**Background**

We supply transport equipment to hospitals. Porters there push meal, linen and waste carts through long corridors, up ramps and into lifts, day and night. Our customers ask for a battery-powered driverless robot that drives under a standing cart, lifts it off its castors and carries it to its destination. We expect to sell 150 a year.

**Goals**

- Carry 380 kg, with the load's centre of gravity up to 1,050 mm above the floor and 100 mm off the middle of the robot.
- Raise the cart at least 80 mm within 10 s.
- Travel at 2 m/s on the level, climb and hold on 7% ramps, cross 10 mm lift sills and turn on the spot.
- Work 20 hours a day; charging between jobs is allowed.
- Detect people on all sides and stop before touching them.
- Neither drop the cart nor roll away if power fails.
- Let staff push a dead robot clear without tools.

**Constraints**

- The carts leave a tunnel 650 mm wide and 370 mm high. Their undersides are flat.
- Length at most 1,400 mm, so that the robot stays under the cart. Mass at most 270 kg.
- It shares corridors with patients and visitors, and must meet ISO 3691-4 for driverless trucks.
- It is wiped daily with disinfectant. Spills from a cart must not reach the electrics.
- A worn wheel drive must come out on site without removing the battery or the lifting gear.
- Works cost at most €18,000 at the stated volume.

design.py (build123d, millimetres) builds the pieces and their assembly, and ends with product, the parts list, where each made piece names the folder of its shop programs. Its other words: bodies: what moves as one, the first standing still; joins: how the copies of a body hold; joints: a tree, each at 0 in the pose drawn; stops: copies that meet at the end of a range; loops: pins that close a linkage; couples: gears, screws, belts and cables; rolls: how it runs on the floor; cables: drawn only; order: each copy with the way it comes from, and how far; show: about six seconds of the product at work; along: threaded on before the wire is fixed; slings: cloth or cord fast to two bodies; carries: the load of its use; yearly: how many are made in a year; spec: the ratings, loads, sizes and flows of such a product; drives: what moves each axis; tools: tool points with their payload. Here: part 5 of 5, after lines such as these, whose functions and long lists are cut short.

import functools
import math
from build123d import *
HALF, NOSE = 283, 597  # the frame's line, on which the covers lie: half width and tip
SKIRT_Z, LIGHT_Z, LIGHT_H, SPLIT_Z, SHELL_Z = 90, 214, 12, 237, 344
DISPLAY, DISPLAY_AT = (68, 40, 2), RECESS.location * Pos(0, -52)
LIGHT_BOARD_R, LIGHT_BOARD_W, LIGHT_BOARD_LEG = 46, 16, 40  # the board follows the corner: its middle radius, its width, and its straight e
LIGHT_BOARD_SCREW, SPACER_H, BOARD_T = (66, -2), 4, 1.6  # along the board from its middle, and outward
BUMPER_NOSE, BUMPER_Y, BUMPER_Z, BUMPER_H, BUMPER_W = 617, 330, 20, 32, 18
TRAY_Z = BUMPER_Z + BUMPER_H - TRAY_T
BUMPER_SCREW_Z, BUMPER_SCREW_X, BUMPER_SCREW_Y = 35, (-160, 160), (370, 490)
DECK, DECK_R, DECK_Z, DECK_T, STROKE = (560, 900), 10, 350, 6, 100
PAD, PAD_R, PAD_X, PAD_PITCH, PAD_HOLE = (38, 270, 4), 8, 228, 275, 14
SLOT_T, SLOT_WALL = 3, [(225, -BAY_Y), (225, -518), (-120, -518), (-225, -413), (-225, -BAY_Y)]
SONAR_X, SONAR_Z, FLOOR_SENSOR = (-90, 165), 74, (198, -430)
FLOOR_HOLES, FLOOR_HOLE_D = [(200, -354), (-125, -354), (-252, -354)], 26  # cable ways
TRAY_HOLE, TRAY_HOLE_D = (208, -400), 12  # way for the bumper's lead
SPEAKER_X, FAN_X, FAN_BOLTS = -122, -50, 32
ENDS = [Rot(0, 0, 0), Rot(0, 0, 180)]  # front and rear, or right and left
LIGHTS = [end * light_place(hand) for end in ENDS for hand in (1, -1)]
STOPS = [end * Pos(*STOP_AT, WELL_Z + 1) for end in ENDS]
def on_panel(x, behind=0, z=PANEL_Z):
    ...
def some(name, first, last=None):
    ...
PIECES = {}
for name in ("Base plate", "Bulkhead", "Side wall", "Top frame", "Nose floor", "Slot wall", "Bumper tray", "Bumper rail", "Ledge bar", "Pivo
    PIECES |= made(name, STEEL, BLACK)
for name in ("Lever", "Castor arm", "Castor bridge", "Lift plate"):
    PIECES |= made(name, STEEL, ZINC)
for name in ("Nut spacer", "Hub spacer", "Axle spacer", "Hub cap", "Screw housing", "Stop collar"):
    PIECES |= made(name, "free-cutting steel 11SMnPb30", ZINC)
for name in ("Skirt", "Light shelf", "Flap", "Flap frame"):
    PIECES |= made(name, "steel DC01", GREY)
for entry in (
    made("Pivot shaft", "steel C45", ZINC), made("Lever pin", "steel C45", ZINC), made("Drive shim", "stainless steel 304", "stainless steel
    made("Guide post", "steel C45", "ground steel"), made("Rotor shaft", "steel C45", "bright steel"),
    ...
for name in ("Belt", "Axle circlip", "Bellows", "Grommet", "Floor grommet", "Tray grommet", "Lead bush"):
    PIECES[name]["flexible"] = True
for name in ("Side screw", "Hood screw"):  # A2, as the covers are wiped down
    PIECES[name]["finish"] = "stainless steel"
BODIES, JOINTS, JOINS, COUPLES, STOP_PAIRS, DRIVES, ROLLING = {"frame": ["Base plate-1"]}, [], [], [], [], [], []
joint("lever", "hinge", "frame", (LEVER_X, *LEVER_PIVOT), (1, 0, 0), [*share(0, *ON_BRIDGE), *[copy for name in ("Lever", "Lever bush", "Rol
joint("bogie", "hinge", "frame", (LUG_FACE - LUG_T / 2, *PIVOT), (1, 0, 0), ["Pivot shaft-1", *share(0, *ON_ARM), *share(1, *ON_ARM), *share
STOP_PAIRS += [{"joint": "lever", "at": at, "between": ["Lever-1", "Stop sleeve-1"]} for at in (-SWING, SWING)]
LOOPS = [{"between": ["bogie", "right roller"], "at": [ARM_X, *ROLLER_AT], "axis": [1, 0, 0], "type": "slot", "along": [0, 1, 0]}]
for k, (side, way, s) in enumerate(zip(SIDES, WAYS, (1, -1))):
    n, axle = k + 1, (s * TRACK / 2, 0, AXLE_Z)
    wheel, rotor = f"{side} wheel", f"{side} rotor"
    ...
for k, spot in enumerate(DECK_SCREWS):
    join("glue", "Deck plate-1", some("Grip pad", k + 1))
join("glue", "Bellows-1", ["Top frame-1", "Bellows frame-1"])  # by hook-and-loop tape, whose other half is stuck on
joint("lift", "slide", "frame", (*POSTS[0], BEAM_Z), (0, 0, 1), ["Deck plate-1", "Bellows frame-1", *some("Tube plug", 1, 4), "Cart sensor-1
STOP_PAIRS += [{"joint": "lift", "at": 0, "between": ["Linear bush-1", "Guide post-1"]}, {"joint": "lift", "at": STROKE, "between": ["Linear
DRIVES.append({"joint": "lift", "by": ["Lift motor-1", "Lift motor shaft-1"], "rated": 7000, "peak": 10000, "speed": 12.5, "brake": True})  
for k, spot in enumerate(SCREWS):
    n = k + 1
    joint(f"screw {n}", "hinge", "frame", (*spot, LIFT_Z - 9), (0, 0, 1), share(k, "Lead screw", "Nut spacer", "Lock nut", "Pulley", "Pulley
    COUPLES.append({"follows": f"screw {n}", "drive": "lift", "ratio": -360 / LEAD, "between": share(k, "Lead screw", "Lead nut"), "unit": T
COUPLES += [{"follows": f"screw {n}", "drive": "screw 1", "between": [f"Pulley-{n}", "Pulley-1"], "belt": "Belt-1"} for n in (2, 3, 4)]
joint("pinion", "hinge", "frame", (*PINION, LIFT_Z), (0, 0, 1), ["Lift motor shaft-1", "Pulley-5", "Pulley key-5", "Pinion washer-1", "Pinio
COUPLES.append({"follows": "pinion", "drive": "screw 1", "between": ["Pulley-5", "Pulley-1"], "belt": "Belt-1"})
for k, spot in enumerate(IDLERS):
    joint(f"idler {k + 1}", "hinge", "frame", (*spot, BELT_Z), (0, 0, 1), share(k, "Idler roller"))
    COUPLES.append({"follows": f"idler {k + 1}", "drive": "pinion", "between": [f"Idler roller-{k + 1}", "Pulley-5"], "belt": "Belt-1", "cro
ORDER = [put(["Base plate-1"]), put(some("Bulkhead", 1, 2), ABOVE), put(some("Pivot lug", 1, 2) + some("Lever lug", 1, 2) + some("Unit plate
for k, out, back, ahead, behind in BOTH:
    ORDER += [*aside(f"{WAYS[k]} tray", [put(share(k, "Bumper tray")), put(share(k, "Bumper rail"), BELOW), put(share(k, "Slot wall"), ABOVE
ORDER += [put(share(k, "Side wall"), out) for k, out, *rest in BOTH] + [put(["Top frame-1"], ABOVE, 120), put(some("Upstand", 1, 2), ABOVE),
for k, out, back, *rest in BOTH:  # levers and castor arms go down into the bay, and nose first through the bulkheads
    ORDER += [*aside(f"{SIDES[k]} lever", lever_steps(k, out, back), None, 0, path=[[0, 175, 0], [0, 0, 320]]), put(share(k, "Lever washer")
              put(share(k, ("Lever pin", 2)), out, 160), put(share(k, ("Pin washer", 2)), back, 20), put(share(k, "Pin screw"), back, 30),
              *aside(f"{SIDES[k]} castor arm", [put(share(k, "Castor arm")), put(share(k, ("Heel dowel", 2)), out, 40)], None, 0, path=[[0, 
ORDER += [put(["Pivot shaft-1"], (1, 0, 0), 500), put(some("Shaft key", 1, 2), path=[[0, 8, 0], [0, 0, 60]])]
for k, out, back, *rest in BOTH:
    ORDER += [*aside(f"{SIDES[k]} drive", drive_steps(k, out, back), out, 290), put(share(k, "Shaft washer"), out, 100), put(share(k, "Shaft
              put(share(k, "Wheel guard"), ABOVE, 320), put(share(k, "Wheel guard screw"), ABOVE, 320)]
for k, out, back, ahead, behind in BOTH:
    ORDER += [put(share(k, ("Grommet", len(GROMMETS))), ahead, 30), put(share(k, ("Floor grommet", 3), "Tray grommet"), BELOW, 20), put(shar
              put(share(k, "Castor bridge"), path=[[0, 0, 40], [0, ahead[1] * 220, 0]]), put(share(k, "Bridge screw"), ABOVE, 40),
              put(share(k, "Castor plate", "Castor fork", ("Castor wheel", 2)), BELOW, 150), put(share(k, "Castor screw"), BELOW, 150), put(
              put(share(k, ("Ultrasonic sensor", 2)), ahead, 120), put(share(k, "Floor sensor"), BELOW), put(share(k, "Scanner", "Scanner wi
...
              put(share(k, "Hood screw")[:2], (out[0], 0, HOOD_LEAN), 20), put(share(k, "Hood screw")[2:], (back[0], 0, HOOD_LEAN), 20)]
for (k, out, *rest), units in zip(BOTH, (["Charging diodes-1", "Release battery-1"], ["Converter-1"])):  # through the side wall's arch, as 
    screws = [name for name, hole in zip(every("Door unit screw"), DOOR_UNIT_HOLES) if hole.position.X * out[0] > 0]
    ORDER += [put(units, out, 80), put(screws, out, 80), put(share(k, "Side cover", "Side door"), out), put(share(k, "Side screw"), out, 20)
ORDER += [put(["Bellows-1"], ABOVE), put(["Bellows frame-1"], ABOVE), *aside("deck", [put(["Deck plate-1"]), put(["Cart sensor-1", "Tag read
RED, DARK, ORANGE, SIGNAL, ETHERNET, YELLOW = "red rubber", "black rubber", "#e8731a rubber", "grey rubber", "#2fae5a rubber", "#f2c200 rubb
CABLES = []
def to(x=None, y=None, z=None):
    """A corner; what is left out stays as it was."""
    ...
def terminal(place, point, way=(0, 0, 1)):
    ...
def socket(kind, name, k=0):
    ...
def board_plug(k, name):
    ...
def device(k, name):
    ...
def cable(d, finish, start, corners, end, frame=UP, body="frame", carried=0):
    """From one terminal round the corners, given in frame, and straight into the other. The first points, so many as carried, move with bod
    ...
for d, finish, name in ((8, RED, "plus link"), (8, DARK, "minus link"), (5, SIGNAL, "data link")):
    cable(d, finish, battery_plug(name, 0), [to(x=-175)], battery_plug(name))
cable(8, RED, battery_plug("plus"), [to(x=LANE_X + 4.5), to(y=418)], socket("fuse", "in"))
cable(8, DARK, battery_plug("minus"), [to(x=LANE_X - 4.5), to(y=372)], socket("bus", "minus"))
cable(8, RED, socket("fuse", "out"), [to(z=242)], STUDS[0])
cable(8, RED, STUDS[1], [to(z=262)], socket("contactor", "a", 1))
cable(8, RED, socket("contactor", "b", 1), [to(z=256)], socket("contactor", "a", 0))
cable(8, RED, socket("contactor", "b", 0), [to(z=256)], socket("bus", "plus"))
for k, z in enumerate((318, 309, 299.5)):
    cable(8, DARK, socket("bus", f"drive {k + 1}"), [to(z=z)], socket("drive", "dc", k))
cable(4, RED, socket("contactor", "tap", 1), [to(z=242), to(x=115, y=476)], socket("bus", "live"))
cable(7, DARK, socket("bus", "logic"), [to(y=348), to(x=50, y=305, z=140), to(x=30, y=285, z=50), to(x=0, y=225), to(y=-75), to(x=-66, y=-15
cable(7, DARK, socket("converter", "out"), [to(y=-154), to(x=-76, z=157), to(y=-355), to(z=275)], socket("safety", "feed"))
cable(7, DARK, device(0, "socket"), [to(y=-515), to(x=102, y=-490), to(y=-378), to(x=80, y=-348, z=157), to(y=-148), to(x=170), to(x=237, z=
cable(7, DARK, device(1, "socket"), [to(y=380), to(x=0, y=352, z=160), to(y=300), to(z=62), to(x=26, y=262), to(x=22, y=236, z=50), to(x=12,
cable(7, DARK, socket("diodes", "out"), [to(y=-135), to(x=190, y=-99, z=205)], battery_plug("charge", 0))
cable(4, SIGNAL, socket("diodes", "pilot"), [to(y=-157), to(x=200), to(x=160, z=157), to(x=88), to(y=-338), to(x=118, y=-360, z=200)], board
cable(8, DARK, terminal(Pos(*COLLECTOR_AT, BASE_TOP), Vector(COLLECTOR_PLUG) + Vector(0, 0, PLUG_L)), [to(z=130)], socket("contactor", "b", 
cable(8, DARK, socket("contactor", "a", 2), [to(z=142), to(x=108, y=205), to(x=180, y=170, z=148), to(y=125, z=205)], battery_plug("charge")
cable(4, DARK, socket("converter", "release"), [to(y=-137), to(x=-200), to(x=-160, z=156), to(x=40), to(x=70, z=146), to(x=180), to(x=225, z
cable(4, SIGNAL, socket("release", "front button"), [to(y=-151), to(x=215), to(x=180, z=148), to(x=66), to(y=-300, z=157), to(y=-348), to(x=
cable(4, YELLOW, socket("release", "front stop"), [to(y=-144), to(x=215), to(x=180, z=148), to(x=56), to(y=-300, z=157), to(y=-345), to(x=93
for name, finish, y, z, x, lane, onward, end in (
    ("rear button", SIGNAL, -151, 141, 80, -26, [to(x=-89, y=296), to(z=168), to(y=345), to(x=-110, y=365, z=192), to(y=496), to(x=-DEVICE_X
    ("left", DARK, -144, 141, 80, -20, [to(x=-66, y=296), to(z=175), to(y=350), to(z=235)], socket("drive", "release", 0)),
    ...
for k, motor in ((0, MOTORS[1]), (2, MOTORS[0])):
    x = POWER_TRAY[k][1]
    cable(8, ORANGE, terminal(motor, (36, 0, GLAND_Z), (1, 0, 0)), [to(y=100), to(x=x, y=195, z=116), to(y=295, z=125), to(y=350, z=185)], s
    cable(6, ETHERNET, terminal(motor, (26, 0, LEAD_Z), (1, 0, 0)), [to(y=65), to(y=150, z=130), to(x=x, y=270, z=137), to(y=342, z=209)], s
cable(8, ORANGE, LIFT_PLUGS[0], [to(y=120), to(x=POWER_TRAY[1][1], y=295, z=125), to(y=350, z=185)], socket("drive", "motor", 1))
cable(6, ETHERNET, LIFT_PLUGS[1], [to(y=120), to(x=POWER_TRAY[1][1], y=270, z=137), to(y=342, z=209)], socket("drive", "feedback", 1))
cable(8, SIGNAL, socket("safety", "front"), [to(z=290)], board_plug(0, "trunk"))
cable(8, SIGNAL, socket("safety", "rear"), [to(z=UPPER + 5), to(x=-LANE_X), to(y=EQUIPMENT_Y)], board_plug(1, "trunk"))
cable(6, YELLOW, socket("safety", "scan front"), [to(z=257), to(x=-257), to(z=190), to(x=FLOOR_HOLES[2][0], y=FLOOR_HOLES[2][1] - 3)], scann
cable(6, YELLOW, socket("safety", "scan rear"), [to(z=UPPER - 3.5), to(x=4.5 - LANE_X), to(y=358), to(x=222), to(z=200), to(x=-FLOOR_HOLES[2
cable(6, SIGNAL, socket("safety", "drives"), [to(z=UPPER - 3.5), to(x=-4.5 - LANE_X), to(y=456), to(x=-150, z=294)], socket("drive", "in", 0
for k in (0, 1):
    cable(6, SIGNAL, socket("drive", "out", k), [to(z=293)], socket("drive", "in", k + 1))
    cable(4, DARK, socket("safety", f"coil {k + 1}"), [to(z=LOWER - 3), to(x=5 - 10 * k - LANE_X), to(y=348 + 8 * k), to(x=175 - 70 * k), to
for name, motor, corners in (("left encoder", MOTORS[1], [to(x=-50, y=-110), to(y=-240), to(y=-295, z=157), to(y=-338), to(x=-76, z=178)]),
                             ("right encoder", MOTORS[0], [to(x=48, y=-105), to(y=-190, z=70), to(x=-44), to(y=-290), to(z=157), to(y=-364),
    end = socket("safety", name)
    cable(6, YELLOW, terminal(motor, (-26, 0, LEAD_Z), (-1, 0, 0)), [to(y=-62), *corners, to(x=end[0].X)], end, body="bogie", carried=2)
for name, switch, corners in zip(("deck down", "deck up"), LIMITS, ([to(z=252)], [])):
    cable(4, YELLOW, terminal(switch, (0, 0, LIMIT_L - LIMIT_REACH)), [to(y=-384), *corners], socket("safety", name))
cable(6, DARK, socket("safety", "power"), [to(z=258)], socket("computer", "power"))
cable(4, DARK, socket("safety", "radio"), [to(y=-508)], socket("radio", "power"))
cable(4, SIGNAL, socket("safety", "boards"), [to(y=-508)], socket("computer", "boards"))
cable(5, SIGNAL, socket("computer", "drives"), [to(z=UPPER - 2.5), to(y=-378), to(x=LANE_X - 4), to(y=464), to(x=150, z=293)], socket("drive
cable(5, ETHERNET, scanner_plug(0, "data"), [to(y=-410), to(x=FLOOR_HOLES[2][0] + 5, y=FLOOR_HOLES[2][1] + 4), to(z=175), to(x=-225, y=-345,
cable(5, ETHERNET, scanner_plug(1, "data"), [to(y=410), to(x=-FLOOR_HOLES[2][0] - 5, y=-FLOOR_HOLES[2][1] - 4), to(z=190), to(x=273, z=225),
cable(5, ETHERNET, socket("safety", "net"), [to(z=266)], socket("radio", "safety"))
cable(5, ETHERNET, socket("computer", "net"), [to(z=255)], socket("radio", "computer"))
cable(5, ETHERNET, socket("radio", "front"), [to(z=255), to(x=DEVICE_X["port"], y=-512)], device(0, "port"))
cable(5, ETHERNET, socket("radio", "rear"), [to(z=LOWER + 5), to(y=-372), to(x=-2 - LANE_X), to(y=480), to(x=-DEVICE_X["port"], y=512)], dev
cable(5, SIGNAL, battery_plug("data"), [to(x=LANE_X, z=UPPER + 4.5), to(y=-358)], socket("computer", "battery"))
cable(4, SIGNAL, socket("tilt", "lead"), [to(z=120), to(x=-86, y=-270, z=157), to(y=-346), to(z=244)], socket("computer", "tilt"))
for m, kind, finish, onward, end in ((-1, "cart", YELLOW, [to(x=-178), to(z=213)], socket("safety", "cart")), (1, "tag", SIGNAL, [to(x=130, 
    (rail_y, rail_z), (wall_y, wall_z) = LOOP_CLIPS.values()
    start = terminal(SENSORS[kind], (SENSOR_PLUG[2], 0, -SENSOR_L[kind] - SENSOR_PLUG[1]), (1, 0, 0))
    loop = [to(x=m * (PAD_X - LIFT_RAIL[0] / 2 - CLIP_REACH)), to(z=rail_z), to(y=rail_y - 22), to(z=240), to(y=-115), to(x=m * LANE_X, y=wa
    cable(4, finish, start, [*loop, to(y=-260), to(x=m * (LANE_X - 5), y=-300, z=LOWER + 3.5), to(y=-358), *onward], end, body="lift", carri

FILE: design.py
# What each interface board serves, given for the front
for k, end in enumerate(ENDS):
    hole = FLOOR_HOLES[0]
    cable(5, YELLOW, terminal(STOPS[k], (0, 0, -44), (0, 0, -1)), [to(z=236), to(x=165, y=-530)], board_plug(k, "stop"), end)
    cable(4, SIGNAL, device(k, "reset"), [to(y=-514), to(z=212)], board_plug(k, "reset"), end)
    cable(4, SIGNAL, terminal(end * DISPLAY_AT, (0, 0, -24), (0, 0, -1)), [to(y=-537, z=272), to(x=70, y=-520), to(x=140)], board_plug(k, "display"), end)
    for name, light in zip(("right light", "left light"), LIGHTS[2 * k:]):
        start = terminal(light, (0, 4 - LIGHT_BOARD_R, LIGHT_Z + SPACER_H + BOARD_T + 1.5), (0, 1, 0))
        cable(3, DARK, start, [to(x=-192, y=-493), to(x=90)] if name == "left light" else [to(x=207.5, y=-506.3), to(x=220, y=-484)], board_plug(k, name), end)
    for name, x, y, z in (("fan", FAN_X, -501, 216), ("speaker", SPEAKER_X, -500, 228)):
        cable(3, DARK, terminal(end * on_panel(x), (0, 20, 8), (0, 1, 0)), [to(z=z), to(x=80, y=y)], board_plug(k, name), end)
    sonars = [terminal(end, (x, SLOT_WALL[1][1] - SLOT_T / 2 + 30, SONAR_Z), (0, 1, 0)) for x in SONAR_X]
    cable(4, SIGNAL, sonars[0], [to(y=-476), to(x=FLOOR_HOLES[1][0], y=-450), to(y=FLOOR_HOLES[1][1]), to(z=149), to(y=-366, x=-90), to(x=145), to(z=196)], board_plug(k, "left sonar"), end)
    cable(4, SIGNAL, sonars[1], [to(y=-478), to(x=181, y=-455), to(y=-400), to(x=hole[0] - 6, y=hole[1]), to(z=203)], board_plug(k, "right sonar"), end)
    cable(4, SIGNAL, terminal(end, (*FLOOR_SENSOR, TRAY_Z + 30)), [to(z=100), to(y=hole[1] + 5), to(z=217)], board_plug(k, "floor"), end)
    cable(4, YELLOW, terminal(end, (HALF, 15 - BUMPER_Y, BUMPER_SCREW_Z + 4), (-1, 0, 0)), [to(x=252), to(y=TRAY_HOLE[1]), to(x=TRAY_HOLE[0]), to(z=100), to(x=hole[0] + 6, y=hole[1]), to(z=210)], board_plug(k, "edge"), end)
cable(3, DARK, device(0, "switch"), [to(y=-519), to(z=204), to(x=90, y=-500)], board_plug(0, "key"))
cable(4, DARK, socket("contactor", "coil", 2), [to(z=112), to(y=308, z=130), to(z=160), to(y=366), to(z=248), to(x=-120)], board_plug(1, "coil"))

product = {
    "name": "Drive-under hospital cart lifting robot",
    "yearly": 150,
    "pieces": PIECES,
    "bodies": BODIES,
    "joins": JOINS,
    "joints": JOINTS,
    "stops": STOP_PAIRS,
    "couples": COUPLES,
    "loops": LOOPS,
    "slings": [["Bellows-1", "frame", "lift"]],  # it only folds: the collars stop the lift with it drawn out to 72%
    "rolls": {"along": [0, -1, 0], "wheels": ROLLING},
    "drives": DRIVES,
    "tools": [{"on": "Deck plate-1", "at": [0, 0, DECK_Z + DECK_T + PAD[2]], "payload_kg": 380}],  # with its centre of gravity within 100 mm of the deck's middle, and up to 1050 above the floor
    "carries": [{"on": some("Grip pad", 1, 6), "newtons": 3730}],
    "cables": CABLES,
    "order": ORDER,
    "show": [{"move": {"roll": 700}, "seconds": 1.3}, {"move": {"lift": STROKE}, "seconds": 1.4}, {"light": True, "seconds": 0.3},
             {"move": {"roll": 600, "front swivel": 180, "rear swivel": 180}, "seconds": 0.6}, {"move": {"roll": 0}, "seconds": 1.2}, {"move": {"lift": 0}, "seconds": 1.2}],
    "spec": {"size": [2 * (HALF + BUMPER_W), 2 * (BUMPER_NOSE + BUMPER_W), DECK_Z + DECK_T + PAD[2]], "grams": 220000, "volts": 51.2, "run_hours": 20},
}
